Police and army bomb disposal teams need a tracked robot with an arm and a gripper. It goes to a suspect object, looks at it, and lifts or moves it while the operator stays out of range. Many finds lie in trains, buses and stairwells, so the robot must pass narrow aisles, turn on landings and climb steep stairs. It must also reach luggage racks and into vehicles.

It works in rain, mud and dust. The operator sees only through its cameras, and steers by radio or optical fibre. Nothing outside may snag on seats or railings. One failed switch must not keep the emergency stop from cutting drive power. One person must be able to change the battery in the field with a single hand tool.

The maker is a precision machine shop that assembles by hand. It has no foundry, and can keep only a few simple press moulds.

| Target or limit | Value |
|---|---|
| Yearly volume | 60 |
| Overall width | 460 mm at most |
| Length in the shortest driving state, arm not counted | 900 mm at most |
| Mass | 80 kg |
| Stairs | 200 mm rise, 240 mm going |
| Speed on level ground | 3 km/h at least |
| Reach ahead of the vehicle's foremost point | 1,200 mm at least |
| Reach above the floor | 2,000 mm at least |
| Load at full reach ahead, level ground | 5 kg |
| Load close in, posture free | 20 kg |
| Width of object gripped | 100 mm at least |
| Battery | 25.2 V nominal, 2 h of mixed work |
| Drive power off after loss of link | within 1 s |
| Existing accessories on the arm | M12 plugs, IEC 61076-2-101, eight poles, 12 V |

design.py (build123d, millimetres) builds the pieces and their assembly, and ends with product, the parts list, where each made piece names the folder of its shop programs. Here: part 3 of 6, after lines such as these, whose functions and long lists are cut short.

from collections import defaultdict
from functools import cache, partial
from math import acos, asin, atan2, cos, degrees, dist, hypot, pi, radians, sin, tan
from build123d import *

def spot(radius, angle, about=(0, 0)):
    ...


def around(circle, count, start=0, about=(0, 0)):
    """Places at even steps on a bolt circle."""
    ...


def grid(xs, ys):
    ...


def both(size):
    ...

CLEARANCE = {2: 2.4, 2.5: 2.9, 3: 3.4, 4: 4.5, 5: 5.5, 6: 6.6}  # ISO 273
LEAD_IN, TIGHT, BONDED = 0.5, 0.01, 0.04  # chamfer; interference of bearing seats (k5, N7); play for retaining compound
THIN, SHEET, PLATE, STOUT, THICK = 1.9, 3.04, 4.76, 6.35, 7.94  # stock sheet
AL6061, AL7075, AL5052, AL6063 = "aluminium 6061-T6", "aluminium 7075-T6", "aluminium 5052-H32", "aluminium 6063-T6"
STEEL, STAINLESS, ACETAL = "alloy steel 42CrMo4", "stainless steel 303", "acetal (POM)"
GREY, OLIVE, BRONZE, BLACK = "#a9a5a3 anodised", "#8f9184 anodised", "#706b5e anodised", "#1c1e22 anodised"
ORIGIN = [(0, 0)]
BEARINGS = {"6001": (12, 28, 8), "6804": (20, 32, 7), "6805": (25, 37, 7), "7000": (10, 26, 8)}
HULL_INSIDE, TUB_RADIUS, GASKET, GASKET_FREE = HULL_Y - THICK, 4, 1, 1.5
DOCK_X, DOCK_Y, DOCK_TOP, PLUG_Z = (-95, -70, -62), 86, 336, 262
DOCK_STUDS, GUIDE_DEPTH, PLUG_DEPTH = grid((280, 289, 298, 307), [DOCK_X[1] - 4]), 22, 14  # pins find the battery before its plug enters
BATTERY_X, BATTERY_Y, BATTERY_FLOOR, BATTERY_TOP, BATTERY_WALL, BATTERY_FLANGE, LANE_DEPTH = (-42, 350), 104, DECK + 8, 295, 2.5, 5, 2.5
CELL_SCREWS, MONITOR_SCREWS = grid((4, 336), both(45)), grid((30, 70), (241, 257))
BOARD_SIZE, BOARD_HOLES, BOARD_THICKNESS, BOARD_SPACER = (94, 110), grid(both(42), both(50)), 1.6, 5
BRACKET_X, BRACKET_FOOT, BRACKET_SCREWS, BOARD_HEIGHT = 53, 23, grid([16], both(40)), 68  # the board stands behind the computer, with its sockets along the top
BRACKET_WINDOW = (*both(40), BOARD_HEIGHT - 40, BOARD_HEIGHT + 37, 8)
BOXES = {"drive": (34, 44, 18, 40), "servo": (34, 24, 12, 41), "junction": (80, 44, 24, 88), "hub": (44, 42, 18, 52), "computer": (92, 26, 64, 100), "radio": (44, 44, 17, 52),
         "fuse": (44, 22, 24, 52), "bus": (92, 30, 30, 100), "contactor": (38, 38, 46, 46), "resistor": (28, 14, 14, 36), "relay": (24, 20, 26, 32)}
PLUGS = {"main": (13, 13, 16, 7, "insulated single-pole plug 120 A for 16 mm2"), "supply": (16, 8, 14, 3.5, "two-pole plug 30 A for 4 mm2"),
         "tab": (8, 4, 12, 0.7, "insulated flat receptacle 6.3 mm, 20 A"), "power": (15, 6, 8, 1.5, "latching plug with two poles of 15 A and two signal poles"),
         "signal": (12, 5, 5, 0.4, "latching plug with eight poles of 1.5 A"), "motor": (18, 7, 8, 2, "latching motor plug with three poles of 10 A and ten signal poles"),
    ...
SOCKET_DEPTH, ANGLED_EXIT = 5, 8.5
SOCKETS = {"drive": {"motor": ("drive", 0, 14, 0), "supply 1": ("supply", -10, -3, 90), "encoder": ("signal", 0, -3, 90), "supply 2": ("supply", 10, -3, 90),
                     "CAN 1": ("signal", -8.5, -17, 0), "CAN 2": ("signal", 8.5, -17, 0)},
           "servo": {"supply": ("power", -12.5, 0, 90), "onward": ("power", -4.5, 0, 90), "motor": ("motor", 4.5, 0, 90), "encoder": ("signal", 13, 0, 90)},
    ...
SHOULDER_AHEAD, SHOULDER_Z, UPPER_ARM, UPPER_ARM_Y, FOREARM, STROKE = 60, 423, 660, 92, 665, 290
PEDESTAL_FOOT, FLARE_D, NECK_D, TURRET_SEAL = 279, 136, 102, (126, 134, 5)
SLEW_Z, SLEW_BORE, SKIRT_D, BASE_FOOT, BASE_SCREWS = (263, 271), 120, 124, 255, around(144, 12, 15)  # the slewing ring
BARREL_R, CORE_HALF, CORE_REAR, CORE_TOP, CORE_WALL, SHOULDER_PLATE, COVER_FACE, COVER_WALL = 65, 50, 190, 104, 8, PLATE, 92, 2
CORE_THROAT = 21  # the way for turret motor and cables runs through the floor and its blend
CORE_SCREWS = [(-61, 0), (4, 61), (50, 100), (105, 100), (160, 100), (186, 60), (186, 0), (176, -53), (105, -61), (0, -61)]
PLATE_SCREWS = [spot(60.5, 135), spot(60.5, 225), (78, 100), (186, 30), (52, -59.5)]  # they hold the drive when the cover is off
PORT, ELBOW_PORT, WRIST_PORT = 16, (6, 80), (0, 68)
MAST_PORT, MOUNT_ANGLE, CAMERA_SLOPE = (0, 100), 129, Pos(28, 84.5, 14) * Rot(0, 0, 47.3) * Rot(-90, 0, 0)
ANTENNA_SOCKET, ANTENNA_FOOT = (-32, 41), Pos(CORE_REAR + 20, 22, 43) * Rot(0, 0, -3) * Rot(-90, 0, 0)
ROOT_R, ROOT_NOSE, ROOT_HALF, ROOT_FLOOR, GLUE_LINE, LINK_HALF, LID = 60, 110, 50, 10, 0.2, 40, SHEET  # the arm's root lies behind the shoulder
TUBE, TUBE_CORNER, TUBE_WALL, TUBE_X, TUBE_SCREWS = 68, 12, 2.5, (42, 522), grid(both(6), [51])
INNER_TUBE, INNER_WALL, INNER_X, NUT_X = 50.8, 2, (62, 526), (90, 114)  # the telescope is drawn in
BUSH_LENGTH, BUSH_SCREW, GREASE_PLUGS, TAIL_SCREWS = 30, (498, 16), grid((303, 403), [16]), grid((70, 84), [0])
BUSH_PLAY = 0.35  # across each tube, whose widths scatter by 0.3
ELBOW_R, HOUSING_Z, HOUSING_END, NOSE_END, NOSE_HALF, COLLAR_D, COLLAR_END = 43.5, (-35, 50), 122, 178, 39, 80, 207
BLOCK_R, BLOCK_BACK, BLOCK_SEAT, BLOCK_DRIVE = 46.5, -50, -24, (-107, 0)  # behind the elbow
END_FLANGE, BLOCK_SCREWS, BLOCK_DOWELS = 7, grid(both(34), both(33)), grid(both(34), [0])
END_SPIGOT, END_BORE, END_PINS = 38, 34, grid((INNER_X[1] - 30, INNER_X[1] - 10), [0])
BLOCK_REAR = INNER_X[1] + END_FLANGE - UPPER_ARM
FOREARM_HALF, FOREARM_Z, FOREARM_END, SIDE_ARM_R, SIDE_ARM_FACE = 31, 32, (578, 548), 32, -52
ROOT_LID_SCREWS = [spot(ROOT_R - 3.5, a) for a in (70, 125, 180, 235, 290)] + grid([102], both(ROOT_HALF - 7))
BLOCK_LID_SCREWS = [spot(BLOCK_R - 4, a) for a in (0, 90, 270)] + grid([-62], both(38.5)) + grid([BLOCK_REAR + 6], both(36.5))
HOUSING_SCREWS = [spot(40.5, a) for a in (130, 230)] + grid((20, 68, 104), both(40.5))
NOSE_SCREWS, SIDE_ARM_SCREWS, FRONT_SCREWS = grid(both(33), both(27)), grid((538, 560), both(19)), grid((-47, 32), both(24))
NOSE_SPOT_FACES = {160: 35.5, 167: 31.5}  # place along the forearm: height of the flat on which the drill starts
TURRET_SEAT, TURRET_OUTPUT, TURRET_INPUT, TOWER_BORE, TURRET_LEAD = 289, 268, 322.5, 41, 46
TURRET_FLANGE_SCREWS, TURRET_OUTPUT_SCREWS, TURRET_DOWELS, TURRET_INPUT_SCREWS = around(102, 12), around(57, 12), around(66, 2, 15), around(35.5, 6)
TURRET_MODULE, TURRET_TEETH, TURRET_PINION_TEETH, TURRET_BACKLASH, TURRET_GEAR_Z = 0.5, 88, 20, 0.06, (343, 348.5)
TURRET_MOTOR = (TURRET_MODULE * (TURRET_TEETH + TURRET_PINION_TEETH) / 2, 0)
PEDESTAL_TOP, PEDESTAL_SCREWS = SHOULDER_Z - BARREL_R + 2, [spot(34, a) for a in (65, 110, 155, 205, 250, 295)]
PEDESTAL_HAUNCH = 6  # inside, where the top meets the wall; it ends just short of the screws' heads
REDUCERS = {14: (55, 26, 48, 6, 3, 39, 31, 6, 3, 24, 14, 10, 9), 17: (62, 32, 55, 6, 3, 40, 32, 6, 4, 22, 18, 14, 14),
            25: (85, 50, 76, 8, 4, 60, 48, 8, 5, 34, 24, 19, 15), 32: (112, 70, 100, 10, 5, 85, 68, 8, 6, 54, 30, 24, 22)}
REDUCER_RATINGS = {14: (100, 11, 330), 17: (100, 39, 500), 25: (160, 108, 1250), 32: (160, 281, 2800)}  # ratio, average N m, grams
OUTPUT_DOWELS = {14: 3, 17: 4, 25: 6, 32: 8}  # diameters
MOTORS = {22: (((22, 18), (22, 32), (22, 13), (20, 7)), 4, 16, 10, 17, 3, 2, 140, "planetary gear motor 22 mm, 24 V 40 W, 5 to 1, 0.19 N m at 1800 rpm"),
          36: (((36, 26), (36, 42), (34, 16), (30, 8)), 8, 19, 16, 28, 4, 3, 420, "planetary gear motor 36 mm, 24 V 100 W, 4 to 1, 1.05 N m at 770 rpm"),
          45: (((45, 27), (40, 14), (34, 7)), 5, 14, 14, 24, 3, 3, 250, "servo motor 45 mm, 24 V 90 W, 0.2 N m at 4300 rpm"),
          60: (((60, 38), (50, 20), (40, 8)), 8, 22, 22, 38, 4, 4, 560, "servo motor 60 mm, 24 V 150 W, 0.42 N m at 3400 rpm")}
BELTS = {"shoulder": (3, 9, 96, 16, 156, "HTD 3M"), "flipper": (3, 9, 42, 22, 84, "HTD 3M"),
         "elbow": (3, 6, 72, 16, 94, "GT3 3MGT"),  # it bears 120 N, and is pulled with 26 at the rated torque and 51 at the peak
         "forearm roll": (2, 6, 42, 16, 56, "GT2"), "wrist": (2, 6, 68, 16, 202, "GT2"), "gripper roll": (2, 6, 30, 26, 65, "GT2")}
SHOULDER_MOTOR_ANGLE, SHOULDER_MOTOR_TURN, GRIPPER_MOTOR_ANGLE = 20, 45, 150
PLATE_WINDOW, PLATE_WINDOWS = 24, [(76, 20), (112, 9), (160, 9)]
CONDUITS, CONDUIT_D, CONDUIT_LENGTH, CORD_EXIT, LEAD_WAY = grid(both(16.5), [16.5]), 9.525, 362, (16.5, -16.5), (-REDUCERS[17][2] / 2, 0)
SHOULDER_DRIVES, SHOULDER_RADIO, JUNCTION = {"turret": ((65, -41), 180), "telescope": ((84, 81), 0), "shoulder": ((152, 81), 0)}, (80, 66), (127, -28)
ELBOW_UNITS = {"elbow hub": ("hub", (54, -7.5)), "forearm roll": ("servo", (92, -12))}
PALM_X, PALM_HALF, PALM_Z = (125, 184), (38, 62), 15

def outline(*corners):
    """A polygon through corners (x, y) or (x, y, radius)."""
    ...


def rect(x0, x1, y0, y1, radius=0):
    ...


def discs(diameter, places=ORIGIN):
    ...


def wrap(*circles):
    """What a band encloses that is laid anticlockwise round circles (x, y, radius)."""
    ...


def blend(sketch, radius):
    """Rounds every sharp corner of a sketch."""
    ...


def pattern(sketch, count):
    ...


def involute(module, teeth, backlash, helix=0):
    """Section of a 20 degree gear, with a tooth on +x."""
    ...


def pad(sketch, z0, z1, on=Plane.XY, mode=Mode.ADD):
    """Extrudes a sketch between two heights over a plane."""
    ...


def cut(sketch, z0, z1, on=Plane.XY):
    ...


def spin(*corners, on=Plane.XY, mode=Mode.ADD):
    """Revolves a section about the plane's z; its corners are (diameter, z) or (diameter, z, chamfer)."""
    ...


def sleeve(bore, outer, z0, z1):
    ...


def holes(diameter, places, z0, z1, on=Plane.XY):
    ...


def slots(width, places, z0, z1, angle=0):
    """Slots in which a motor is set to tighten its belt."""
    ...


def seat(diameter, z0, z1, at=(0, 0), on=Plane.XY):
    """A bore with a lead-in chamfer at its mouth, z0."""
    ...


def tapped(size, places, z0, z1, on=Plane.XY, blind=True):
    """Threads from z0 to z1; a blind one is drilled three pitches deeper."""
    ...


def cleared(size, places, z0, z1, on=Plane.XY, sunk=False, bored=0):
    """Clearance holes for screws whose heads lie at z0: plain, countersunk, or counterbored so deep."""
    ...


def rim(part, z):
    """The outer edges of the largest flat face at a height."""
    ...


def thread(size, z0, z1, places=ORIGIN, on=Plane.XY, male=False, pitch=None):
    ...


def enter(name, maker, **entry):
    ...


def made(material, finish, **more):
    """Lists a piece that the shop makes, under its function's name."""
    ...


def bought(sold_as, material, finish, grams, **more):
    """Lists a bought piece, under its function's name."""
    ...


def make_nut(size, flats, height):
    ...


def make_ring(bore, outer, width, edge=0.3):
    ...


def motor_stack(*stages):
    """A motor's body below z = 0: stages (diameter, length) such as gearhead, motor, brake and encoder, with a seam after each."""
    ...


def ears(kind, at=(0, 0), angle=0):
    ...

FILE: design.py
@made(AL5052, "aluminium")
def make_board_bracket():
    """A bent frame that holds the power board upright"""
    half, top = BOARD_SIZE[1] / 2, BOARD_HEIGHT + BOARD_SIZE[0] / 2
    with BuildPart() as part:
        pad(outline((0, 0, TUB_RADIUS + SHEET), (BRACKET_FOOT, 0), (BRACKET_FOOT, SHEET), (SHEET, SHEET, TUB_RADIUS), (SHEET, top), (0, top)), -half, half, Plane.XZ)
        cut(rect(*BRACKET_WINDOW), 0, SHEET, Plane.YZ)
        tapped(3, [(y, BOARD_HEIGHT + x) for x, y in BOARD_HOLES], SHEET, 0, Plane.YZ, blind=False)
        cleared(3, BRACKET_SCREWS, SHEET, 0)
    return part.part


enter("Board spacer", partial(make_ring, 3.2, 6, BOARD_SPACER, 0.1), bought="plain spacer 3.2 x 6 x 5", material=AL6061, finish="aluminium", grams=0.3)


@made("FR4", "green plastic")
def make_power_board():
    with BuildPart() as part:
        pad(rect(*both(BOARD_SIZE[0] / 2), *both(BOARD_SIZE[1] / 2)), 0, BOARD_THICKNESS)
        holes(3.2, BOARD_HOLES, 0, BOARD_THICKNESS)
    return part.part


def keyed(plug, play=0):
    """Section of a plug's nose, with one corner cut off."""
    x, y = (size / 2 - 0.8 + play for size in PLUGS[plug][:2])
    return outline((-x, -y), (x, -y), (x, y - 1), (x - 1, y), (-x, y))


def make_plug(kind):
    length, width, height = PLUGS[kind][:3]
    with BuildPart() as part:
        pad(rect(*both(length / 2), *both(width / 2)), 0, height)
        pad(keyed(kind), 0.5 - SOCKET_DEPTH, 0)
    return part.part


def plug(kind):
    grams, sold_as = PLUGS[kind][3:]
    return enter(f"{kind.capitalize()} plug", partial(make_plug, kind), bought=sold_as, material="PA6", finish="white plastic", grams=grams)


def foot_height(kind):
    """The junction hangs under a window by ears at its top; the other units stand on theirs."""
    return BOXES[kind][2] - 2 if kind == "junction" else 0


def make_box(kind):
    """A cased electric unit with two ears, and on top a keyed socket for each of its leads."""
    length, width, height, span = BOXES[kind]
    foot = foot_height(kind)
    with BuildPart() as part:
        pad(rect(*both(length / 2), *both(width / 2), 12 if kind == "contactor" else 2), 0, height)
        pad(rect(*both(span / 2 + 3.5), -8, 8, 3), foot, foot + 2)
        cleared(3, ears(kind), foot + 2, foot)
        for name, (mate, x, y, turn) in SOCKETS[kind].items():
            cut(Pos(x, y) * Rot(0, 0, turn) * keyed(mate), height - SOCKET_DEPTH, height)
            if kind == "bus" and name.startswith("way"):
                pad(rect(x - 2, x + 2, -14.5, -4), height, height + 6)  # its blade fuse
    return part.part


UNIT_PIECES = {kind: enter(name, partial(make_box, kind), bought=sold_as, material=material, finish=finish, grams=grams) for name, kind, grams, material, finish, sold_as in (
    ("Hull drive", "drive", 50, AL6061, "blue plastic", "servo drive 24 V (32 at most), 20 A, 40 A peak, CANopen, with brake output and two encoder inputs"),
    ("Arm drive", "servo", 22, AL6061, "blue plastic", "servo drive 24 V (32 at most), 8 A, 20 A peak, CANopen, with brake output and two encoder inputs"),
    ("Arm junction", "junction", 95, AL6061, "grey plastic", "junction module 24 V 30 A with four fused ways, 12 V 1.5 A converter, CAN tee and five-port Ethernet switch"),
    ("Arm hub", "hub", 40, AL6061, "grey plastic", "junction module 24 V 15 A with three fused ways, 12 V 1.5 A converter, CAN tee and three-port Ethernet switch"),
    ("Computer", "computer", 210, AL6061, "aluminium", "embedded computer 12 V 10 W with CAN, video inputs, network switch and inertial sensor"),
    ("Radio", "radio", 55, AL6061, "aluminium", "radio modem 12 V 4 W"),
    ("Main fuse", "fuse", 40, "PBT-GF30 V0", "black plastic", "bolt-down fuse 100 A 32 V in its holder, with a side way fused at 5 A"),
    ("Bus block", "bus", 120, "PBT-GF30 V0", "grey plastic", "two-pole distribution terminal block 125 A, five ways fused at 30 A"),
    ("Precharge resistor", "resistor", 16, AL6061, "aluminium", "fusible wirewound resistor 2.2 ohm 25 W in an aluminium case"),
    ("Precharge relay", "relay", 20, "PBT-GF30 V0", "black plastic", "sealed relay with one NO contact, 20 A at 32 V DC, coil 24 V (32 at most) 1 W"),
    ("Contactor", "contactor", 150, "PBT-GF30 V0", "black plastic", "sealed DC contactor 150 A with mirror contact, coil 24 V (32 at most) 4 W"))}


@bought("self-adhesive cable clip 16 mm", "ABS", "white plastic", 1)
def make_cable_clip():
    with BuildPart() as part:
        pad(rect(-8, 8, -8, 8, 2), 0, 1)
        pad(rect(-6.5, 6.5, 0, 6.5) - rect(-5.2, 5.2, 1, 5.2, 1.4), -3, 3, Plane.YZ)
    return part.part


@bought("blind self-clinching nut M5 with knurled shank, for a 6.4 mm hole", "stainless steel 304", "stainless steel", 2, threads=thread(5, -1.4, 6.5))
def make_catch_nut():
    with BuildPart() as part:
        spin((5, -1.4), (6.44, -1.4), (6.44, 0), (8.7, 0), (8.7, 1), (6.7, 1), (6.7, 11.2, LEAD_IN), (0, 11.2), (0, 6.5), (5, 6.5))
    return part.part


@bought("lithium-ion cell pack 7S8P, 25.2 V 36 Ah, with thermistor and brass inserts", "PC-ABS V0", "blue plastic", 4300, threads=thread(5, 0, 8, CELL_SCREWS))
def make_cell_pack():
    with BuildPart() as part:
        for z in (0, 42):
            pad(rect(12, 328, -78, 78, 4), z, z + 8)
        for side in both(1):
            pad(discs(21, grid([27 + 22 * k for k in range(14)], (14.2, 35.8))), side * 3, side * 73, Plane.XZ)
        pad(rect(12, 328, -3, 3), 0, 50)
        for x, y in CELL_SCREWS:
            pad(rect(x - 8, x + 8, y - 8, y + 8), 0, 8)
        holes(5, CELL_SCREWS, 0, 8)
    return part.part


@bought("battery protection and management board 7S 100 A, cased", AL6061, "black anodised", 160, threads=thread(3, 0, -6, MONITOR_SCREWS))
def make_battery_monitor():
    with BuildPart() as part:
        pad(rect(0, 100, 234, 282, 3), -14, 0)
        holes(3, MONITOR_SCREWS, -6, 0)
    return part.part


def connector_body(reach, screw_hole):
    """A connector's body, with a flange that covers its window all round."""
    pad(rect(-20, 20, -10, 10, 4), -18, reach)
    pad(rect(-31, 31, -15, 15, 3), -4, 0)
    holes(screw_hole, grid(both(26), [0]), -4, 0)


@bought("sealed blind-mate battery plug 120 A, two poles and signal pins, with brass inserts", "PBT-GF30 V0", "black plastic", 55, threads=thread(3, 0, -4, grid(both(26), [0])))
def make_battery_plug():
    tip = 7.5 + PLUG_DEPTH
    with BuildPart() as part:
        connector_body(7, 3)
        pad(rect(-17, 17, -7, 7, 3), 7, tip)
        chamfer(rim(part, tip), 1.5)
    return part.part


@bought("sealed blind-mate battery socket 120 A with shroud and lip seal, two poles and signal pins", "PBT-GF30 V0", "black plastic", 55)
def make_battery_socket():
    mouth = BATTERY_X[0] - DOCK_X[1] - 0.5
    with BuildPart() as part:
        connector_body(mouth, CLEARANCE[3])
        cut(rect(-17.3, 17.3, -7.3, 7.3, 3.3), mouth - PLUG_DEPTH - 0.5, mouth)
    return part.part


@bought("circular panel connector 16 mm for the fibre link, with cap", "brass C360", "nickel", 35, threads=thread(16, 0, -10, male=True, pitch=1))
def make_link_socket():
    with BuildPart() as part:
        spin((0, -10), (16, -10, 1), (16, 0), (34, 0), (34, 3), (22, 3), (22, 8), (26, 8), (26, 18, 2), (0, 18))
    return part.part


@bought("sealed driving camera 12 V 3 W with two LED lamps", AL6061, "aluminium", 110, threads=thread(4, 0, 8, grid(both(24), [-8])))
def make_drive_camera():
    with BuildPart() as part:
        pad(rect(-36, 36, -18, 24, 5), 0, 26)
        pad(discs(22, [(0, 5)]), 26, 34)
        pad(discs(14, grid(both(24), [5])), 26, 29)
        holes(16, [(0, 5)], 32, 34)
        holes(4, grid(both(24), [-8]), 0, 8)
    return part.part


@bought("sealed mushroom stop switch for a 22 mm hole, latching, two NC contacts, 32 V 2 A", "PA6", "red plastic", 51, threads=thread(22, -13, -0.5, male=True, pitch=1.5))
def make_stop_button():
    with BuildPart() as part:
        spin((0, -47), (20, -47), (20, -13), (22, -13), (22, 0), (29.5, 0), (29.5, 11, 1), (20, 11), (20, 20), (30, 20), (30, 39, 4), (0, 39))
    return part.part


@bought("sealed key switch for a 22 mm hole, one NO contact, 32 V 6 A", "PA6", "black plastic", 45, threads=thread(22, -13, -0.5, male=True, pitch=1.5))
def make_main_switch():
    with BuildPart() as part:
        spin((0, -47), (20, -47), (20, -13), (22, -13), (22, 0), (29.5, 0), (29.5, 11, 1), (18, 11), (18, 18, 1), (0, 18))
        cut(rect(-1, 1, -4.5, 4.5), 12, 18)
    return part.part


enter("Link socket nut", partial(make_ring, 16, 22, 3), bought="fixing ring M16 x 1 for a panel connector", material="brass C360", finish="nickel", grams=4,
      threads=thread(16, 0, 3, pitch=1))
enter("Switch nut", partial(make_ring, 22, 29, 6), bought="fixing ring M22 x 1.5 for a panel button", material="PA6", finish="grey plastic", grams=4,
      threads=thread(22, 0, 6, pitch=1.5))


@bought("whip antenna 310 mm of spring wire, M8 stud", "stainless spring steel 301", "black rubber", 40, threads=thread(8, 0, -10, male=True))
def make_whip_antenna():
    with BuildPart() as part:
        spin((0, -10), (8, -10, 1), (8, 0), (14, 0), (14, 10), (9, 14), (7, 50), (4.5, 56), (3.5, 304), (6, 305), (6, 311, 1), (0, 311))
    return part.part


# ======== Bought drives of the arm
def flatted(diameter):
    """A shaft with one flat."""
    return discs(diameter) & rect(-diameter, diameter / 2 - (0.5 if diameter < 10 else 1), -diameter, diameter)


def housing_screws(size):
    return around(*REDUCERS[size][2:4], 180 / REDUCERS[size][3])


def output_screws(size):
    return around(*REDUCERS[size][6:8], 180 / REDUCERS[size][7])


def output_dowels(size):
    return around(REDUCERS[size][6], 2, 720 / REDUCERS[size][7])


def housing_dowels(size):
    return [spot(REDUCERS[size][2] / 2, angle) for angle in both(360 / REDUCERS[size][3])]


def dowel_holes(size, z0, z1, on=Plane.XY, tight=False):
    """Reamed for the two dowels that carry a joint's torque."""
    holes(OUTPUT_DOWELS[size] + (-0.02 if tight else 0.02), output_dowels(size), z0, z1, on)


def make_reducer_housing(size):
    """Circular spline and outer ring of the crossed roller bearing; its back lies on z = 0."""
    outer, length, _, _, _, output, *_, shaft, _, _ = REDUCERS[size]
    with BuildPart() as part:
        spin((shaft + 0.1, 0), (outer - 0.03, 0, LEAD_IN), (outer - 0.03, length, LEAD_IN), (output + 0.1, length), (output + 0.1, length / 2), (shaft + 0.1, length / 2))
        for depth in ((0, 12), (length - 10, length)):
            holes(REDUCERS[size][4], housing_screws(size), *depth)
        holes(3.02, housing_dowels(size), 0, 6)
        holes(3.4, [(-REDUCERS[size][2] / 2, 0)], 0, length)
    return part.part


def make_reducer_output(size):
    _, length, _, _, _, output, _, _, _, pilot, _, bore, _ = REDUCERS[size]
    with BuildPart() as part:
        spin((bore, length / 2 + 0.1), (output, length / 2 + 0.1), (output, length + 2, 0.3), (pilot, length + 2), (pilot, length - 0.5), (bore, length - 0.5))
        holes(REDUCERS[size][8], output_screws(size), length - 10, length + 2)
        dowel_holes(size, length - 7, length + 2)
    return part.part


def make_reducer_input(size):
    length, (shaft, bore, stub) = REDUCERS[size][1], REDUCERS[size][-3:]
    with BuildPart() as part:
        pad(discs(shaft), -1, length / 2 - 0.1)
        pad(flatted(shaft), -stub, -1)
        holes(bore, ORIGIN, -stub, length)
    return part.part


def reducer(size):
    (ratio, torque, grams), row = REDUCER_RATINGS[size], REDUCERS[size]
    length, rim_thread, hub_thread = row[1], row[4], row[8]
    entry = {"bought": f"strain wave reducer, hollow cup unit {size} with crossed roller bearing, {ratio} to 1, {torque} N m", "material": "alloy steel"}
    rim_threads = thread(rim_thread, 0, 12, housing_screws(size)) + thread(rim_thread, length, length - 10, housing_screws(size))
    return (enter(f"Reducer {size} housing", partial(make_reducer_housing, size), finish="grey steel", grams=round(0.64 * grams), threads=rim_threads, **entry),
            enter(f"Reducer {size} output", partial(make_reducer_output, size), finish="bright steel", grams=round(0.32 * grams),
                  threads=thread(hub_thread, length + 2, length - 10, output_screws(size)), **entry),
            enter(f"Reducer {size} input", partial(make_reducer_input, size), finish="bright steel", grams=round(0.04 * grams), **entry))


def motor_screws(size, at=(0, 0), turn=0):
    return around(*MOTORS[size][4:6], turn, at)


def make_motor(size):
    stages, shaft, _, pilot = MOTORS[size][:4]
    with BuildPart() as part:
        motor_stack(*stages)
        pad(discs(pilot), 0, 1.5)
        holes(shaft + 0.1, ORIGIN, -15, 1.5)
        holes(MOTORS[size][6], motor_screws(size), -8, 0)
    return part.part


def make_motor_shaft(size):
    shaft, length = MOTORS[size][1:3]
    with BuildPart() as part:
        pad(discs(shaft), -14.9, 2)
        pad(flatted(shaft), 2, length)
    return part.part


def motor(size):
    *_, size_of_thread, grams, rating = MOTORS[size]
    sensor = "multi-turn absolute encoder" if size == 22 else "encoder"  # the endless gripper roll has no ring encoder
    entry = {"bought": f"brushless {rating}, with spring brake and {sensor}", "material": "steel"}
    return (enter(f"Motor {size}", partial(make_motor, size), finish="black paint", grams=grams, threads=thread(size_of_thread, 0, -8, motor_screws(size)), **entry),
            enter(f"Motor {size} shaft", partial(make_motor_shaft, size), finish="bright steel", grams=round(MOTORS[size][1] ** 2 / 5), **entry))


def belt_centres(joint):
    """The distance at which the stock belt of a joint lies tight."""
    pitch, _, large, small, teeth, _ = BELTS[joint]
    free, step = pitch * (teeth - (large + small) / 2), pitch * (large - small) / pi
    return round((free + (free**2 - 2 * step**2) ** 0.5) / 4, 1)


def pulley_radius(pitch, teeth):
    return pitch * teeth / 2 / pi - 0.127 * pitch


def make_pulley(pitch, width, teeth, bore, flanged):
    radius = pulley_radius(pitch, teeth)
    steps = ((radius, 0.2), (radius - 0.38 * pitch, 0.35), (radius - 0.38 * pitch, 0.65), (radius, 0.8))
    with BuildPart() as part:
        pad(outline(*(spot(r, 360 * (k + share) / teeth) for k in range(teeth) for r, share in steps)), 0.5, width + 1)
        for z in (0, width + 1) * flanged:
            pad(discs(2 * radius + 1.6), z, z + 0.5)
        cut(flatted(bore + BONDED), 0, width + 1.5)
    return part.part


def make_belt(joint):
    pitch, width, large, small, *_ = BELTS[joint]
    loop = lambda more: wrap((0, 0, pulley_radius(pitch, large) + more), (belt_centres(joint), 0, pulley_radius(pitch, small) + more))
    with BuildPart() as part:
        pad(loop(0.35 * pitch) - loop(0), 0.75, width + 0.75)
    return part.part


TURRET_REDUCER = "strain wave reducer, hollow unit 25, 160 to 1, 67 N m, bore 29"  # 108 N m on average at this speed

@bought(TURRET_REDUCER, "alloy steel", "grey steel", 1428)
def make_turret_reducer_housing():
    with BuildPart() as part:
        spin((35.9, -27.5), (90, -27.5, 0.8), (90, 0), (115, 0), (115, 9), (90, 9), (90, 20, 0.8), (76.9, 20), (76.9, 2), (35.9, 2))
        cleared(4, TURRET_FLANGE_SCREWS, 9, 0)
    return part.part


@bought(TURRET_REDUCER, "bearing steel", "bright steel", 420, threads=thread(4, 21, 15, TURRET_OUTPUT_SCREWS))
def make_turret_reducer_output():
    with BuildPart() as part:
        spin((35.9, 2.3), (76, 2.3, LEAD_IN), (76, 21, LEAD_IN), (35.9, 21))
        holes(4, TURRET_OUTPUT_SCREWS, 15, 21)
        holes(5.02, [(x, -y) for x, y in TURRET_DOWELS], 14, 21)
    return part.part


@bought(TURRET_REDUCER, "alloy steel", "bright steel", 200, threads=thread(3, -33.5, -29, TURRET_INPUT_SCREWS))
def make_turret_reducer_input():
    with BuildPart() as part:
        spin((29, -33.5), (42, -33.5), (42, -27.9), (35, -27.9), (35, 22, LEAD_IN), (29, 22))
        holes(3, TURRET_INPUT_SCREWS, -33.5, -29)
    return part.part


TELESCOPE_GEARMOTOR = "brushless planetary gear motor 32 mm, 24 V 100 W, 5 to 1, 1.3 N m at 600 rpm, with spring brake and multi-turn encoder"
LEAD_SCREW = "lead screw Tr16 x 4, ends machined, with bronze nut M24 x 1.5"
JAW_SPINDLE = "brushless gear motor 22 mm with thrust bearing and lead screw Tr8 x 1.5, 24 V 30 W, 1300 N, with multi-turn absolute encoder"
SLIP_RING = "capsule slip ring 8 mm, sixteen ways, 2 A, for 100 Mbit Ethernet"


@bought(TELESCOPE_GEARMOTOR, "steel", "black paint", 340)
def make_telescope_motor():
    with BuildPart() as part:
        motor_stack((32, 26), (32, 42), (30, 16), (28, 8))
        pad(rect(-26, 26, -8, 8, 4), -4, 0)
        holes(8.1, ORIGIN, -15, 0)
        cleared(4, grid(both(21), [0]), -4, 0)
    return part.part


@bought(TELESCOPE_GEARMOTOR, "steel", "bright steel", 8)
def make_telescope_motor_shaft():
    with BuildPart() as part:
        pad(discs(8), -14.9, 3.5)
        pad(discs(8) & rect(-5, 5, -1.5, 1.5), 3.5, 9.5)
    return part.part


@bought(LEAD_SCREW, "steel C45", "bright steel", 410, threads=thread(10, 4, 18.5, male=True, pitch=1) + thread(6, STROKE + 75, STROKE + 63))
def make_lead_screw():
    """z runs from the rear end of the outer tube."""
    with BuildPart() as part:
        spin((0, 4), (10, 4, LEAD_IN), (10, 37), (15, 37), (15, 39), (16, 39), (16, STROKE + 75), (0, STROKE + 75))
        cut(rect(-6, 6, -1.55, 1.55), 4, 10)
        holes(6, ORIGIN, STROKE + 63, STROKE + 75)
    return part.part


@bought(LEAD_SCREW, "phosphor bronze", "bronze", 85, threads=thread(24, 48, 72, male=True, pitch=1.5))
def make_lead_nut():
    with BuildPart() as part:
        spin((16.1, 42), (30, 42), (30, 48), (24, 48), (24, 75, 1), (16.1, 75))
    return part.part


enter("End washer", partial(make_ring, 6.4, 22, 2, 0.1), bought="large washer DIN 440 M6", material="steel", finish="zinc steel", grams=5)
enter("Thin nut", partial(make_nut, 10, 16, 5), bought="ISO4035 M10x1")


@bought(JAW_SPINDLE, "steel", "black paint", 105, threads=thread(2.5, 0, -6, around(16, 2, 90)))
def make_jaw_motor():
    with BuildPart() as part:
        motor_stack((22, 22), (22, 20), (20, 6))
        holes(8.1, ORIGIN, -12, 0)
        holes(2.5, around(16, 2, 90), -6, 0)
    return part.part


@bought(JAW_SPINDLE, "steel", "bright steel", 20)
def make_jaw_spindle():
    with BuildPart() as part:
        spin((0, -11.9), (8, -11.9), (8, 50, 1), (0, 50))
    return part.part


@bought(JAW_SPINDLE, "phosphor bronze", "bronze", 8, threads=thread(12, 0, 12, male=True, pitch=1))
def make_jaw_nut():
    with BuildPart() as part:
        sleeve(8.06, 12, 0, 12)
        pad(outline(*around(14 / cos(pi / 6), 6)) - discs(8.06), 12, 14)
    return part.part


@bought(SLIP_RING, "PA6", "black plastic", 3)
def make_slip_ring_stator():
    with BuildPart() as part:
        spin((0, -2), (12, -2), (12, 0), (8, 0), (8, 18), (5.1, 18), (5.1, 4), (0, 4))
    return part.part


@bought(SLIP_RING, "PA6", "brass", 3)
def make_slip_ring_rotor():
    with BuildPart() as part:
        spin((0, 4.1), (5, 4.1), (5, 33), (7.9, 33), (7.9, 40), (0, 40))
    return part.part


enter("Slip ring sleeve", partial(make_ring, 7.7, 10.2, 7, 0.2), bought="rubber sleeve 8 x 10 x 7", material="rubber", finish="black rubber", grams=0.3)


@bought("sealed wide-angle network camera 12 V 2 W", AL6061, "dark grey paint", 45)
def make_shoulder_camera():
    with BuildPart() as part:
        pad(rect(-21, 21, -25, 25, 3), 0, 13)
        chamfer(rim(part, 13), 1.5)
        holes(14, ORIGIN, 11.5, 13)
        cleared(3, grid([0], both(18)), 13, 0, bored=9)
    return part.part


@bought("sealed network camera 12 V 2 W with lamp and range sensor", AL6061, "dark grey paint", 55)
def make_gripper_camera():
    with BuildPart() as part:
        pad(outline((PALM_X[0], 0), (170, 0), (170, 21, 2), (154, 24), (148, 42, 2), (PALM_X[0], 42, 2)), -15, 15, Plane.XZ)
        pad(rect(134, 148, -24, 24, 3), 0, 3)
        holes(12, [(0, 10)], 168, 170, Plane.YZ)
        cleared(3, grid([141], both(19.5)), 3, 0)
    return part.part


@bought("gooseneck rod antenna 330 mm, M8 stud", "PA6-GF30", "#d5dad3 plastic", 110, threads=thread(8, 0, -10, male=True))
def make_rod_antenna():
    with BuildPart() as part:
        spin((0, -10), (8, -10, 1), (8, 0), (12, 0), (12, 170), (19, 171), (19, 331), (0, 331))
        fillet(rim(part, 331), 7)
    return part.part


# ======== Turret and shoulder
@made(AL6061, BLACK)
def make_pedestal():
    top, web = PEDESTAL_TOP, PEDESTAL_TOP - 5
    with BuildPart() as part:
        spin((116, SLEW_Z[1], LEAD_IN), (SKIRT_D, SLEW_Z[1]), (SKIRT_D, PEDESTAL_FOOT), (FLARE_D, PEDESTAL_FOOT, 1), (FLARE_D, 296), (NECK_D + 2, 328), (NECK_D, 328),
             (NECK_D, top - 2.1), (79.95, top - 2.1), (79.95, top, LEAD_IN), (0, top), (0, web), (90, web, PEDESTAL_HAUNCH), (90, TURRET_SEAT, LEAD_IN), (116, TURRET_SEAT))
        tapped(4, TURRET_FLANGE_SCREWS, TURRET_SEAT, TURRET_SEAT + 8)
        cleared(5, PEDESTAL_SCREWS, web, top)
        holes(14.1, [TURRET_MOTOR], web, top)
        cleared(3, motor_screws(45, TURRET_MOTOR, 180), web, top, sunk=True)
        holes(18, [(-6, 0)], web, top)
    return part.part


@made(AL7075, "hard anodised")
def make_turret_gear():
    """A sleeve with its teeth round the rim; a spigot centres it in the bore of the reducer's input."""
    low, high = TURRET_GEAR_Z
    with BuildPart() as part:
        pad(involute(TURRET_MODULE, TURRET_TEETH, TURRET_BACKLASH), low, high)
        spin((0, TURRET_INPUT - 3), (28.98, TURRET_INPUT - 3, LEAD_IN), (28.98, TURRET_INPUT), (42, TURRET_INPUT), (42, low), (0, low))
        holes(26, ORIGIN, TURRET_INPUT - 3, high)
        cleared(3, TURRET_INPUT_SCREWS, high, TURRET_INPUT)
    return part.part


@made(STEEL, "bright steel")
def make_turret_pinion():
    """z runs from the motor's face."""
    with BuildPart() as part:
        pad(Rot(0, 0, 180 / TURRET_PINION_TEETH) * involute(TURRET_MODULE, TURRET_PINION_TEETH, TURRET_BACKLASH), 9, 17)
        cut(flatted(MOTORS[45][1] + BONDED), 9, 17)
    return part.part


def core_outline():
    return blend(discs(2 * BARREL_R) + outline((0, -BARREL_R), (CORE_REAR, -BARREL_R), (CORE_REAR, CORE_TOP), (46, CORE_TOP), (10, BARREL_R), (0, BARREL_R)), 10)


def port_thread(at, face, wall):
    return thread(PORT, face, face - wall, [at], Plane.ZX, pitch=1.5)


@made(AL6061, "#5d6166 anodised", threads=thread(12, CORE_REAR, CORE_REAR - CORE_WALL, [ANTENNA_SOCKET], Plane.YZ, pitch=1) + port_thread(MAST_PORT, CORE_TOP, CORE_WALL))
def make_shoulder_core():
    """Origin on the shoulder axis; x toward the stern, z toward the side cover."""
    floor, foot = 11 - BARREL_R, Plane.ZX.shift_origin((SHOULDER_AHEAD, 0, 0))
    rear, roof = CORE_REAR - CORE_WALL, CORE_TOP - CORE_WALL
    room = outline((0, floor), (110, floor, 10), (120, 4 - BARREL_R, 10), (156, 4 - BARREL_R, 10), (rear, -42, 10), (rear, roof, 10), (50, roof, 10), (0, 42))
    with BuildPart() as part:
        pad(core_outline(), -CORE_HALF, CORE_HALF)
        chamfer(rim(part, -CORE_HALF), 2)
        holes(REDUCERS[32][0], ORIGIN, -CORE_HALF, CORE_HALF)
        for side in both(1):
            seat(REDUCERS[32][0], side * CORE_HALF, side * 40)
        cut(blend(room - discs(REDUCERS[32][0] + 8), 10), 3 - CORE_HALF, CORE_HALF)
        cut(rect(40, 70, -10.5, 10.5), -30, CORE_HALF)  # for the encoder's lead
        tapped(4, CORE_SCREWS, CORE_HALF, CORE_HALF - 7.5)
        tapped(3, PLATE_SCREWS, CORE_HALF, CORE_HALF - 6.5)
        holes(80, ORIGIN, -BARREL_R, 2 - BARREL_R, foot)
        cut(wrap((0, -6, 9), (0, TURRET_MOTOR[0], 23)), -BARREL_R, CORE_THROAT - BARREL_R, foot)
        for x, y in PEDESTAL_SCREWS:
            under_reducer = x + SHOULDER_AHEAD < REDUCERS[32][0] / 2
            tapped(5, [(y, x)], 2 - BARREL_R, floor - 1.3 * under_reducer, foot, blind=under_reducer)
        holes(PORT, [MAST_PORT], CORE_TOP - CORE_WALL, CORE_TOP, Plane.ZX)
        tapped(3, around(44, 2, 90, MAST_PORT), CORE_TOP, CORE_TOP - CORE_WALL, Plane.ZX, blind=False)
        tapped(3, grid([0], both(18)), 0, -4.5, Plane(CAMERA_SLOPE))
        holes(6.6, ORIGIN, 0, -14, Plane(CAMERA_SLOPE))
        tapped(4, grid([0], (-17, -33)), BARREL_R, BARREL_R - 10, Plane(Rot(0, 0, MOUNT_ANGLE) * ALONG_X), blind=False)
        tapped(4, grid([13], (16, 26)), CORE_REAR, CORE_REAR - CORE_WALL, Plane.YZ, blind=False)
        holes(12, [ANTENNA_SOCKET], CORE_REAR - CORE_WALL - 4, CORE_REAR, Plane.YZ)
    return part.part


@made(AL7075, GREY)
def make_shoulder_plate():
    at = spot(belt_centres("shoulder"), SHOULDER_MOTOR_ANGLE)
    with BuildPart() as part:
        pad(core_outline(), 0, SHOULDER_PLATE)
        holes(36, ORIGIN, 0, SHOULDER_PLATE)
        slots(22.2, [at], 0, SHOULDER_PLATE, SHOULDER_MOTOR_ANGLE)
        slots(4.8, motor_screws(60, at, SHOULDER_MOTOR_TURN), 0, SHOULDER_PLATE, SHOULDER_MOTOR_ANGLE)
        holes(PLATE_WINDOW, PLATE_WINDOWS, 0, SHOULDER_PLATE)
        cut(Pos(*JUNCTION) * rect(-36, 35, -20, 18, 3), 0, SHOULDER_PLATE)  # the junction's sockets look through it
        cleared(5, housing_screws(32), SHOULDER_PLATE, 0)
        cleared(4, CORE_SCREWS, SHOULDER_PLATE, 0)
        cleared(3, PLATE_SCREWS, SHOULDER_PLATE, 0, sunk=True)
        units = [("servo", *place) for place in SHOULDER_DRIVES.values()] + [("radio", SHOULDER_RADIO, 90), ("junction", JUNCTION, 0)]
        tapped(3, [hole for unit in units for hole in ears(*unit)], SHOULDER_PLATE, 0, blind=False)
    return part.part


def cover_outline(inset):
    r, rear, top, step = BARREL_R - CORE_WALL - inset, CORE_REAR - CORE_WALL - inset, CORE_TOP - CORE_WALL - inset, 36 + inset
    out, hollow, lean = 7 - inset, 5 + inset, inset * tan(pi / 8)
    return discs(2 * r) + outline((0, -r), (164 - inset, -r, out), (164 - inset, inset - 42, hollow), (rear, inset - 42, out), (rear, top, out),
                                  (50 + lean, top, out), (step, 82 - lean, out), (step, r, hollow), (0, r))


@made(AL6061, GREY)
def make_shoulder_cover():
    foot = CORE_HALF + SHOULDER_PLATE
    with BuildPart() as part:
        pad(cover_outline(0), foot, COVER_FACE)
        fillet(rim(part, COVER_FACE), 3)
        pad(core_outline(), foot, foot + 3)
        cut(cover_outline(COVER_WALL), foot, COVER_FACE - COVER_WALL - 0.5)
        cleared(4, CORE_SCREWS, foot + 3, foot)
    return part.part


def joint_hub(size, length):
    """The hollow spacer between a reducer's output and the next link, with a pilot at each end and two dowels right through."""
    output, pilot, size_of_thread = REDUCERS[size][5], REDUCERS[size][9] - 0.04, REDUCERS[size][8]
    bore = round(pilot) - 6
    spin((bore, -2), (pilot, -2, LEAD_IN), (pilot, 0), (output, 0, 0.3), (output, length, 1), (pilot, length), (pilot, length + 2, LEAD_IN), (bore, length + 2))
    cleared(size_of_thread, output_screws(size), length, 0)
    dowel_holes(size, length, 0, tight=True)


@made(AL6061, GREY)
def make_shoulder_hub():
    with BuildPart() as part:
        joint_hub(32, 30)
    return part.part


@made(AL6061, "#4b4f55 anodised")
def make_accessory_mount():
    """A saddle on the shoulder's barrel with two round lugs; x is radial."""
    lugs = grid([BARREL_R + 11], both(15.5))
    with BuildPart() as part:
        pad(blend(discs(21, lugs) + rect(50, BARREL_R + 6, -31, 31), 2.5) - discs(2 * BARREL_R), -39, -8)
        tapped(5, lugs, -8, -20)
        holes(11, lugs, -8, -12)
        cleared(4, grid([0], (-17, -33)), BARREL_R + 6, BARREL_R - 1, Plane.YZ)
    return part.part


@made(AL6061, "aluminium")
def make_port_cap():
    """Covers an accessory socket on shoulder, elbow and wrist."""
    with BuildPart() as part:
        pad(wrap((-22, 0, 4.5), (0, 0, 19), (22, 0, 4.5), (0, 0, 19)), 0, 2)
        pad(discs(36), 2, 8)
        chamfer(rim(part, 8), 1)
        holes(30, ORIGIN, 0, 6)
        cleared(3, around(44, 2), 2, 0)
    return part.part


@bought("sealed panel socket M12, IEC 61076-2-101, eight poles for 12 V, CAN and Ethernet, M16 x 1.5 fixing thread", "brass C360", "nickel", 12,
        threads=thread(PORT, 0, -5.5, male=True, pitch=1.5))
def make_accessory_socket():
    with BuildPart() as part:
        spin((0, -5.5), (PORT, -5.5, 1), (PORT, 0), (14, 0), (14, 5.5), (11, 5.5), (11, -2), (8, -2), (8, 5), (0, 5))
        pad(outline(*around(20 / cos(pi / 6), 6)) - discs(12), 0, 2.5)
        cut(rect(3, 5, -0.7, 0.7), -2, 5)
    return part.part


@made(AL6061, "aluminium")
def make_antenna_bracket():
    with BuildPart() as part:
        pad(outline((CORE_REAR, 4), (CORE_REAR + 29, 4, 3), (CORE_REAR + 29, 30), (CORE_REAR, 30)), 10, CORE_HALF)
        cut(rect(-40, 40, -40, 40), 0, 20, Plane(ANTENNA_FOOT))
        cut(rect(CORE_REAR + 5, CORE_REAR + 40, 0, 40), 10, 32)
        cleared(4, grid([13], (16, 26)), CORE_REAR + 5, CORE_REAR, Plane.YZ)
        tapped(8, ORIGIN, 0, -22, Plane(ANTENNA_FOOT), blind=False)
    return part.part


@bought("angled coaxial bulkhead socket TNC", "brass C360", "nickel", 22, threads=thread(12, 0, -8, male=True, pitch=1))
def make_antenna_socket():
    with BuildPart() as part:
        spin((0, -8), (12, -8, 1), (12, 0), (17, 0), (17, 4), (13, 4), (13, 23, 1), (0, 23))
        pad(discs(10, [(17, 0)]), 0, 12, Plane.ZX)
    return part.part


# ======== Upper arm: z = 0 is the middle of the tube, +z toward the shoulder
def octagon(inset):
    half, flat = TUBE / 2 - inset, TUBE / 2 - TUBE_CORNER - inset * tan(pi / 8)
    quarter = [(half, flat), (flat, half)]
    return outline(*((*spot(hypot(x, y), degrees(atan2(y, x)) + turn), 6 - inset) for turn in (0, 90, 180, 270) for x, y in quarter))


def root_outline():
    return wrap((0, 0, ROOT_R), (ROOT_NOSE - 6, 6 - ROOT_HALF, 6), (ROOT_NOSE - 6, ROOT_HALF - 6, 6))


def faces_of_tube():
    return [Plane.XY.rotated((turn, 0, 0)) for turn in (0, 90, 180, 270)]


@made(AL6061, GREY)
def make_arm_root():
    """The outer tube is bonded into its socket; the glue line takes up the extrusion's scatter, and bears 1.5 MPa at the shoulder's peak."""
    floor = LINK_HALF - ROOT_FLOOR
    with BuildPart() as part:
        pad(root_outline(), LID - LINK_HALF, LINK_HALF)
        chamfer(rim(part, LINK_HALF), 1.5)
        cut(blend(discs(2 * ROOT_R - 7) - discs(7, ROOT_LID_SCREWS[:5]), 10), -LINK_HALF, floor)
        cut(octagon(-GLUE_LINE), TUBE_X[0], ROOT_NOSE, Plane.YZ)
        seat(REDUCERS[32][9], LINK_HALF, floor)
        cleared(6, output_screws(32), floor, LINK_HALF)
        dowel_holes(32, floor, LINK_HALF)
        tapped(3, ROOT_LID_SCREWS, LID - LINK_HALF, LID - LINK_HALF + 6)
        for side in both(1):
            cleared(5, TUBE_SCREWS, side * ROOT_R, side * TUBE / 2, Plane.ZX, bored=ROOT_R - 46)
    return part.part


@made(AL6061, GREY)
def make_root_lid():
    with BuildPart() as part:
        pad(root_outline(), -LINK_HALF, LID - LINK_HALF)
        cleared(3, ROOT_LID_SCREWS, -LINK_HALF, 0)
    return part.part


def tube_section():
    """An octagon with a seam line along both upper edges."""
    seams = [Pos(TUBE / 2 - TUBE_CORNER + 3, side * (TUBE / 2 - 3)) * Rot(0, 0, 45) * rect(-0.7, 0.7, -0.7, 0.7) for side in both(1)]
    return octagon(0) - octagon(TUBE_WALL) - seams


@made(AL6063, GREY)
def make_outer_tube():
    with BuildPart() as part:
        pad(tube_section(), *TUBE_X, Plane.YZ)
        holes(CLEARANCE[5], TUBE_SCREWS, -TUBE, TUBE, Plane.ZX)
        for face in faces_of_tube():
            cleared(2.5, [BUSH_SCREW], TUBE / 2, TUBE / 2 - TUBE_WALL, face)
            tapped(2.5, GREASE_PLUGS, TUBE / 2, TUBE / 2 - TUBE_WALL, face, blind=False)
    return part.part


def slide_bush():
    """A greased ring between the tubes, chamfered at both ends."""
    gap = BUSH_PLAY / 2
    half = INNER_TUBE / 2 + gap
    with BuildPart() as part:
        pad(octagon(TUBE_WALL + gap) - rect(-half, half, -half, half, 4 + gap), 0, BUSH_LENGTH)
        chamfer(part.edges().filter_by(Plane.XY), 0.8)
    return part.part


def radial_planes():
    return [Plane.YZ.rotated((0, 0, turn)) for turn in (0, 90, 180, 270)]


@made(ACETAL, "white plastic")
def make_mouth_bush():
    """Fixed in the outer tube's mouth"""
    along, across = BUSH_SCREW
    with BuildPart() as part:
        add(slide_bush())
        for plane in radial_planes():
            tapped(2.5, [(-across, along - TUBE_X[1] + BUSH_LENGTH)], TUBE / 2, 0, plane, blind=False)
    return part.part


@made(ACETAL, "white plastic")
def make_tail_bush():
    """Rides on the inner tube's tail, 140 behind the mouth bush at full stroke; its grooves pass the grease plugs"""
    across = GREASE_PLUGS[0][1]
    with BuildPart() as part:
        add(slide_bush())
        cut(pattern(discs(5.4, [(TUBE / 2 - TUBE_WALL, -across)]), 4), 0, BUSH_LENGTH)
        for plane in radial_planes():
            cleared(3, [(0, x - INNER_X[0]) for x, _ in TAIL_SCREWS], TUBE / 2 - TUBE_WALL, 0, plane, bored=3.5)
    return part.part


@made("rubber NBR", "black rubber")
def make_wiper():
    with BuildPart() as part:
        pad(octagon(0) - rect(*both(INNER_TUBE / 2 - 0.3), *both(INNER_TUBE / 2 - 0.3), 3.7), 0, INNER_X[1] - TUBE_X[1])
    return part.part


@made(AL6061, "aluminium")
def make_screw_block():
    """Plugs the outer tube, and is milled to its measured bore; its nose, inside the inner tube, carries the lead screw. z runs from the tube's rear end."""
    front = INNER_X[0] - TUBE_X[0] - 2
    with BuildPart() as part:
        pad(octagon(TUBE_WALL + 0.1) & rect(-40, 40, -18, 24), 0, front)
        pad(discs(33), front, 40)
        holes(22, ORIGIN, 0, 40)
        seat(BEARINGS["7000"][1] - TIGHT, 0, 25)
        seat(BEARINGS["7000"][1] - TIGHT, 40, 29)
        holes(9.6, CONDUITS, 0, front)
        tapped(4, grid(both(21), [0]), 0, 6.5)
        for side in both(1):
            tapped(5, [(across, x - TUBE_X[0]) for across, x in TUBE_SCREWS], side * TUBE / 2, side * 20, Plane.YZ)
    return part.part


@made(AL6061, "aluminium")
def make_cable_conduit():
    """Leads a cable through the nut plug at every length of the telescope"""
    with BuildPart() as part:
        sleeve(CONDUIT_D - 1.4, CONDUIT_D, 0, CONDUIT_LENGTH)
    return part.part


@made(AL6061, GREY)
def make_inner_tube():
    half = INNER_TUBE / 2
    with BuildPart() as part:
        pad(rect(*both(half), *both(half), 4) - rect(*both(half - INNER_WALL), *both(half - INNER_WALL), 4 - INNER_WALL), *INNER_X, Plane.YZ)
        for face in faces_of_tube():
            cleared(3, TAIL_SCREWS, half, half - INNER_WALL, face)
            holes(6.02, END_PINS, half, half - INNER_WALL, face)
    return part.part


def plug_outline():
    half = INNER_TUBE / 2 - INNER_WALL - 0.1
    return rect(-half, half, -half, half, 3)


@made(AL6061, "aluminium", threads=thread(24, *NUT_X, pitch=1.5))
def make_nut_plug():
    """Holds the lead nut; its skirt backs the inner tube under the tail bush. z runs along the arm."""
    with BuildPart() as part:
        pad(plug_outline(), INNER_X[0], NUT_X[1])
        chamfer(rim(part, NUT_X[1]), 1)
        holes(24, ORIGIN, *NUT_X)
        holes(34, ORIGIN, INNER_X[0], NUT_X[0])
        holes(10, CONDUITS, INNER_X[0], NUT_X[1])
        for plane in radial_planes():
            tapped(3, [(0, x) for x, _ in TAIL_SCREWS], INNER_TUBE / 2, 15, plane, blind=False)
    return part.part


@made(AL6061, GREY)
def make_tube_end():
    """The flange for the elbow, bonded and pinned into the inner tube; the glue bears 2.7 MPa at the elbow's peak. z runs along the arm."""
    mouth, tip, face = INNER_X[1], INNER_X[1] - END_SPIGOT, INNER_X[1] + END_FLANGE
    with BuildPart() as part:
        pad(plug_outline(), tip, mouth)
        chamfer(rim(part, tip), 1)
        pad(rect(*both(LINK_HALF), *both(LINK_HALF), 2), mouth, face)
        holes(END_BORE, ORIGIN, tip, face)
        holes(9, [CORD_EXIT], tip, face)
        cleared(5, BLOCK_SCREWS, mouth, face)
        holes(4.98, BLOCK_DOWELS, mouth, face)
        for plane in radial_planes():
            holes(5.98, [(0, x) for x, _ in END_PINS], INNER_TUBE / 2, 12, plane)
    return part.part


def block_outline():
    return wrap((0, 0, BLOCK_R), (BLOCK_REAR + 1, LINK_HALF - 1, 1), (BLOCK_REAR + 1, 1 - LINK_HALF, 1))


@made(AL6061, GREY)
def make_elbow_block():
    """Origin on the elbow axis; it is dowelled and bolted to the inner tube's end."""
    rear, at, bore = BLOCK_REAR, (-belt_centres("elbow"), 0), REDUCERS[25][0]
    back, floor, ledge = BLOCK_BACK + LID, BLOCK_SEAT - 6, BLOCK_SEAT - 2

    def room(*front):
        half = [(rear + 6, 24, 10), (rear + 19, 33, 10), *front]
        return outline(*half, *((x, -y, r) for x, y, r in half[::-1]))

    with BuildPart() as part:
        pad(block_outline(), back, LINK_HALF)
        chamfer(rim(part, LINK_HALF), 0.8)
        seat(bore, LINK_HALF, BLOCK_SEAT)
        holes(28, ORIGIN, floor, BLOCK_SEAT)
        cut(blend(discs(2 * BLOCK_R - 6) + room((0, 33, 0)) - discs(8, BLOCK_LID_SCREWS[:3]), 4), back, floor)
        cut(room((-46, 33, 4)), floor, ledge)
        cut(room((at[0] - 28, 33, 10), (at[0] - 19, 24, 4), (-46, 24, 10)), ledge, LINK_HALF - 7.5)
        holes(3.4, ORIGIN, -4, 10, Plane((-bore / 2, 0, 30), z_dir=(-2, 0, -1)))  # for the encoder's lead
        holes(END_BORE, ORIGIN, rear, rear + 8, Plane.YZ)
        holes(9, [CORD_EXIT], rear, rear + 8, Plane.YZ)
        cleared(4, housing_screws(25), floor, BLOCK_SEAT, sunk=True)
        tapped(3, grid((at[0] - 16, at[0] + 16), both(28.5)), ledge, ledge + 6)
        tapped(3, ears("servo", BLOCK_DRIVE, 90), LINK_HALF - 7.5, LINK_HALF - 3)
        tapped(3, BLOCK_LID_SCREWS, back, back + 6)
        tapped(5, BLOCK_SCREWS, rear, rear + 10.5, Plane.YZ)
        holes(5.02, BLOCK_DOWELS, rear, rear + 7, Plane.YZ)
    return part.part


@made(AL6061, GREY)
def make_block_lid():
    with BuildPart() as part:
        pad(block_outline(), BLOCK_BACK, BLOCK_BACK + LID)
        cleared(3, BLOCK_LID_SCREWS, BLOCK_BACK, 0)
    return part.part


@made(AL5052, "aluminium")
def make_elbow_motor_plate():
    with BuildPart() as part:
        pad(rect(-22, 22, -32.6, 32.6, 4), 0, SHEET)
        holes(14.2, ORIGIN, 0, SHEET)
        cleared(3, motor_screws(45), SHEET, 0)
        slots(CLEARANCE[3], grid(both(16), both(28.5)), 0, SHEET)
    return part.part


@made(AL6061, GREY)
def make_elbow_hub():
    with BuildPart() as part:
        joint_hub(25, 14)
    return part.part


# ======== Forearm: origin on the elbow axis, +z toward the upper arm
def housing_outline(inset=0, radius=1):
    half, end = ELBOW_R - inset, HOUSING_END - 2 * inset
    return wrap((0, 0, half), (end - radius, radius - half, radius), (end - radius, half - radius, radius))


@made(AL6061, GREY, threads=port_thread(ELBOW_PORT, ELBOW_R, 6))
def make_elbow_housing():
    near, far = HOUSING_Z
    with BuildPart() as part:
        pad(housing_outline(), near, far)
        cut(housing_outline(6, 10), near, far - 8)
        cut(rect(64, HOUSING_END - 14, 13, ELBOW_R - 8, 10), near, far - 2.5)
        seat(REDUCERS[25][9], far, far - 8)
        cleared(5, output_screws(25), far - 8, far)
        dowel_holes(25, far - 8, far)
        cut(wrap((0, 0, 33), (26, 0, 12)), HOUSING_END - 24, HOUSING_END, Plane.YZ)
        tapped(4, NOSE_SCREWS, HOUSING_END, HOUSING_END - 8, Plane.YZ)
        tapped(2.5, HOUSING_SCREWS, near, near + 5.5)
        tapped(3, [hole for unit in ELBOW_UNITS.values() for hole in ears(*unit, 90)], far - 8, far - 3.5)
        holes(PORT, [ELBOW_PORT], ELBOW_R - 6, ELBOW_R, Plane.ZX)
        tapped(3, around(44, 2, 0, ELBOW_PORT), ELBOW_R, ELBOW_R - 6, Plane.ZX, blind=False)
    return part.part


@made(AL6061, GREY)
def make_elbow_cover():
    """Its raised hood gives room to the plugs."""
    seat_z, face = HOUSING_Z[0], HOUSING_Z[0] - LID
    with BuildPart() as part:
        pad(wrap((24, 0, 31), (109, -24, 7), (109, 24, 7)), face - 12, face)
        fillet(rim(part, face - 12), 3)
        pad(discs(54, [(24, 0)]) + outline((24, -27), (86, -27, 5), (100, -12, 8), (100, 12, 8), (86, 27, 5), (24, 27)), face - 13.5, face)
        pad(housing_outline(), face, seat_z)
        cut(wrap((24, 0, 28), (107, -22, 6), (107, 22, 6)), seat_z, face - 9)
        cut(rect(-50, -16, -4, 4, 2), face, face + 1)  # zero mark
        holes(11, [(22, 17)], face - 13.5, face - 10.5)
        cleared(2.5, HOUSING_SCREWS, face, seat_z)
    return part.part


@made(AL6061, GREY)
def make_roll_nose():
    """Blends the elbow housing into the round collar; z along the forearm."""
    with BuildPart() as part:
        spin((22, 126), (66, 126), (66, HOUSING_END), (116, HOUSING_END), (116, 136), (2 * NOSE_HALF - 0.5, 167), (2 * NOSE_HALF - 0.5, NOSE_END - 4),
             (68, NOSE_END - 4), (68, NOSE_END), (62, NOSE_END, LEAD_IN), (62, 132), (22, 132))
        pad(rect(-ELBOW_R, ELBOW_R, -NOSE_HALF, NOSE_HALF), HOUSING_END, NOSE_END, mode=Mode.INTERSECT)
        cleared(4, NOSE_SCREWS, NOSE_END, HOUSING_END, bored=NOSE_END - 145)
        cleared(3, housing_screws(17) + [LEAD_WAY], 126, 132)
        holes(2.98, housing_dowels(17), 126, 132)
        for side in both(1):  # two pairs of small holes in each flank
            for along, flat in NOSE_SPOT_FACES.items():
                cleared(2, grid([along], both(20)), side * NOSE_HALF, side * 28, Plane.ZX, bored=NOSE_HALF - flat)
    return part.part


def roll_plate(size, joint, hole):
    """Carries a roll motor behind its reducer, on four standoffs."""
    at, posts = (belt_centres(joint), 0), standoff_places(size)
    pad(wrap((*at, 11), *((x, y, 4.5) for x, y in posts)), 0, SHEET)
    holes(10.8, [at], 0, SHEET)
    holes(hole, ORIGIN, 0, SHEET)
    holes(2.6, motor_screws(22, at), 0, SHEET)
    cleared(3, posts, SHEET, 0)


def standoff_places(size):
    return housing_screws(size)[1:5]


@made(AL5052, "aluminium")
def make_forearm_motor_plate():
    with BuildPart() as part:
        roll_plate(17, "forearm roll", 16)
    return part.part


@made(AL5052, "aluminium")
def make_gripper_motor_plate():
    with BuildPart() as part:
        roll_plate(14, "gripper roll", 8.03)
    return part.part


@made(AL6061, GREY)
def make_collar():
    """Round at the roll joint, with four slopes down to the forearm's square; z along the forearm."""
    with BuildPart() as part:
        spin((16, 164), (21.96, 164, LEAD_IN), (21.96, 166), (40, 166, LEAD_IN), (40, NOSE_END + 1), (COLLAR_D, NOSE_END + 1, LEAD_IN), (COLLAR_D, COLLAR_END),
             (21.96, COLLAR_END), (21.96, COLLAR_END + 3, LEAD_IN), (16, COLLAR_END + 3))
        for turn in (0, 90, 180, 270):
            cut(outline((COLLAR_D / 2 + 1, 189), (COLLAR_D / 2 + 1, COLLAR_END), (FOREARM_HALF, COLLAR_END)), -40, 40, Plane.XZ.rotated((0, 0, turn)))
        cleared(4, output_screws(17), COLLAR_END, 166)
        for span in ((166, 176), (COLLAR_END, COLLAR_END - 10)):
            dowel_holes(17, *span, tight=True)
    return part.part


def forearm_outline(end):
    half = FOREARM_HALF
    return outline((COLLAR_END, -half), (470, -half, 20), (482, -half - 4, 20), (end, -half - 4), (end, half), (COLLAR_END, half))
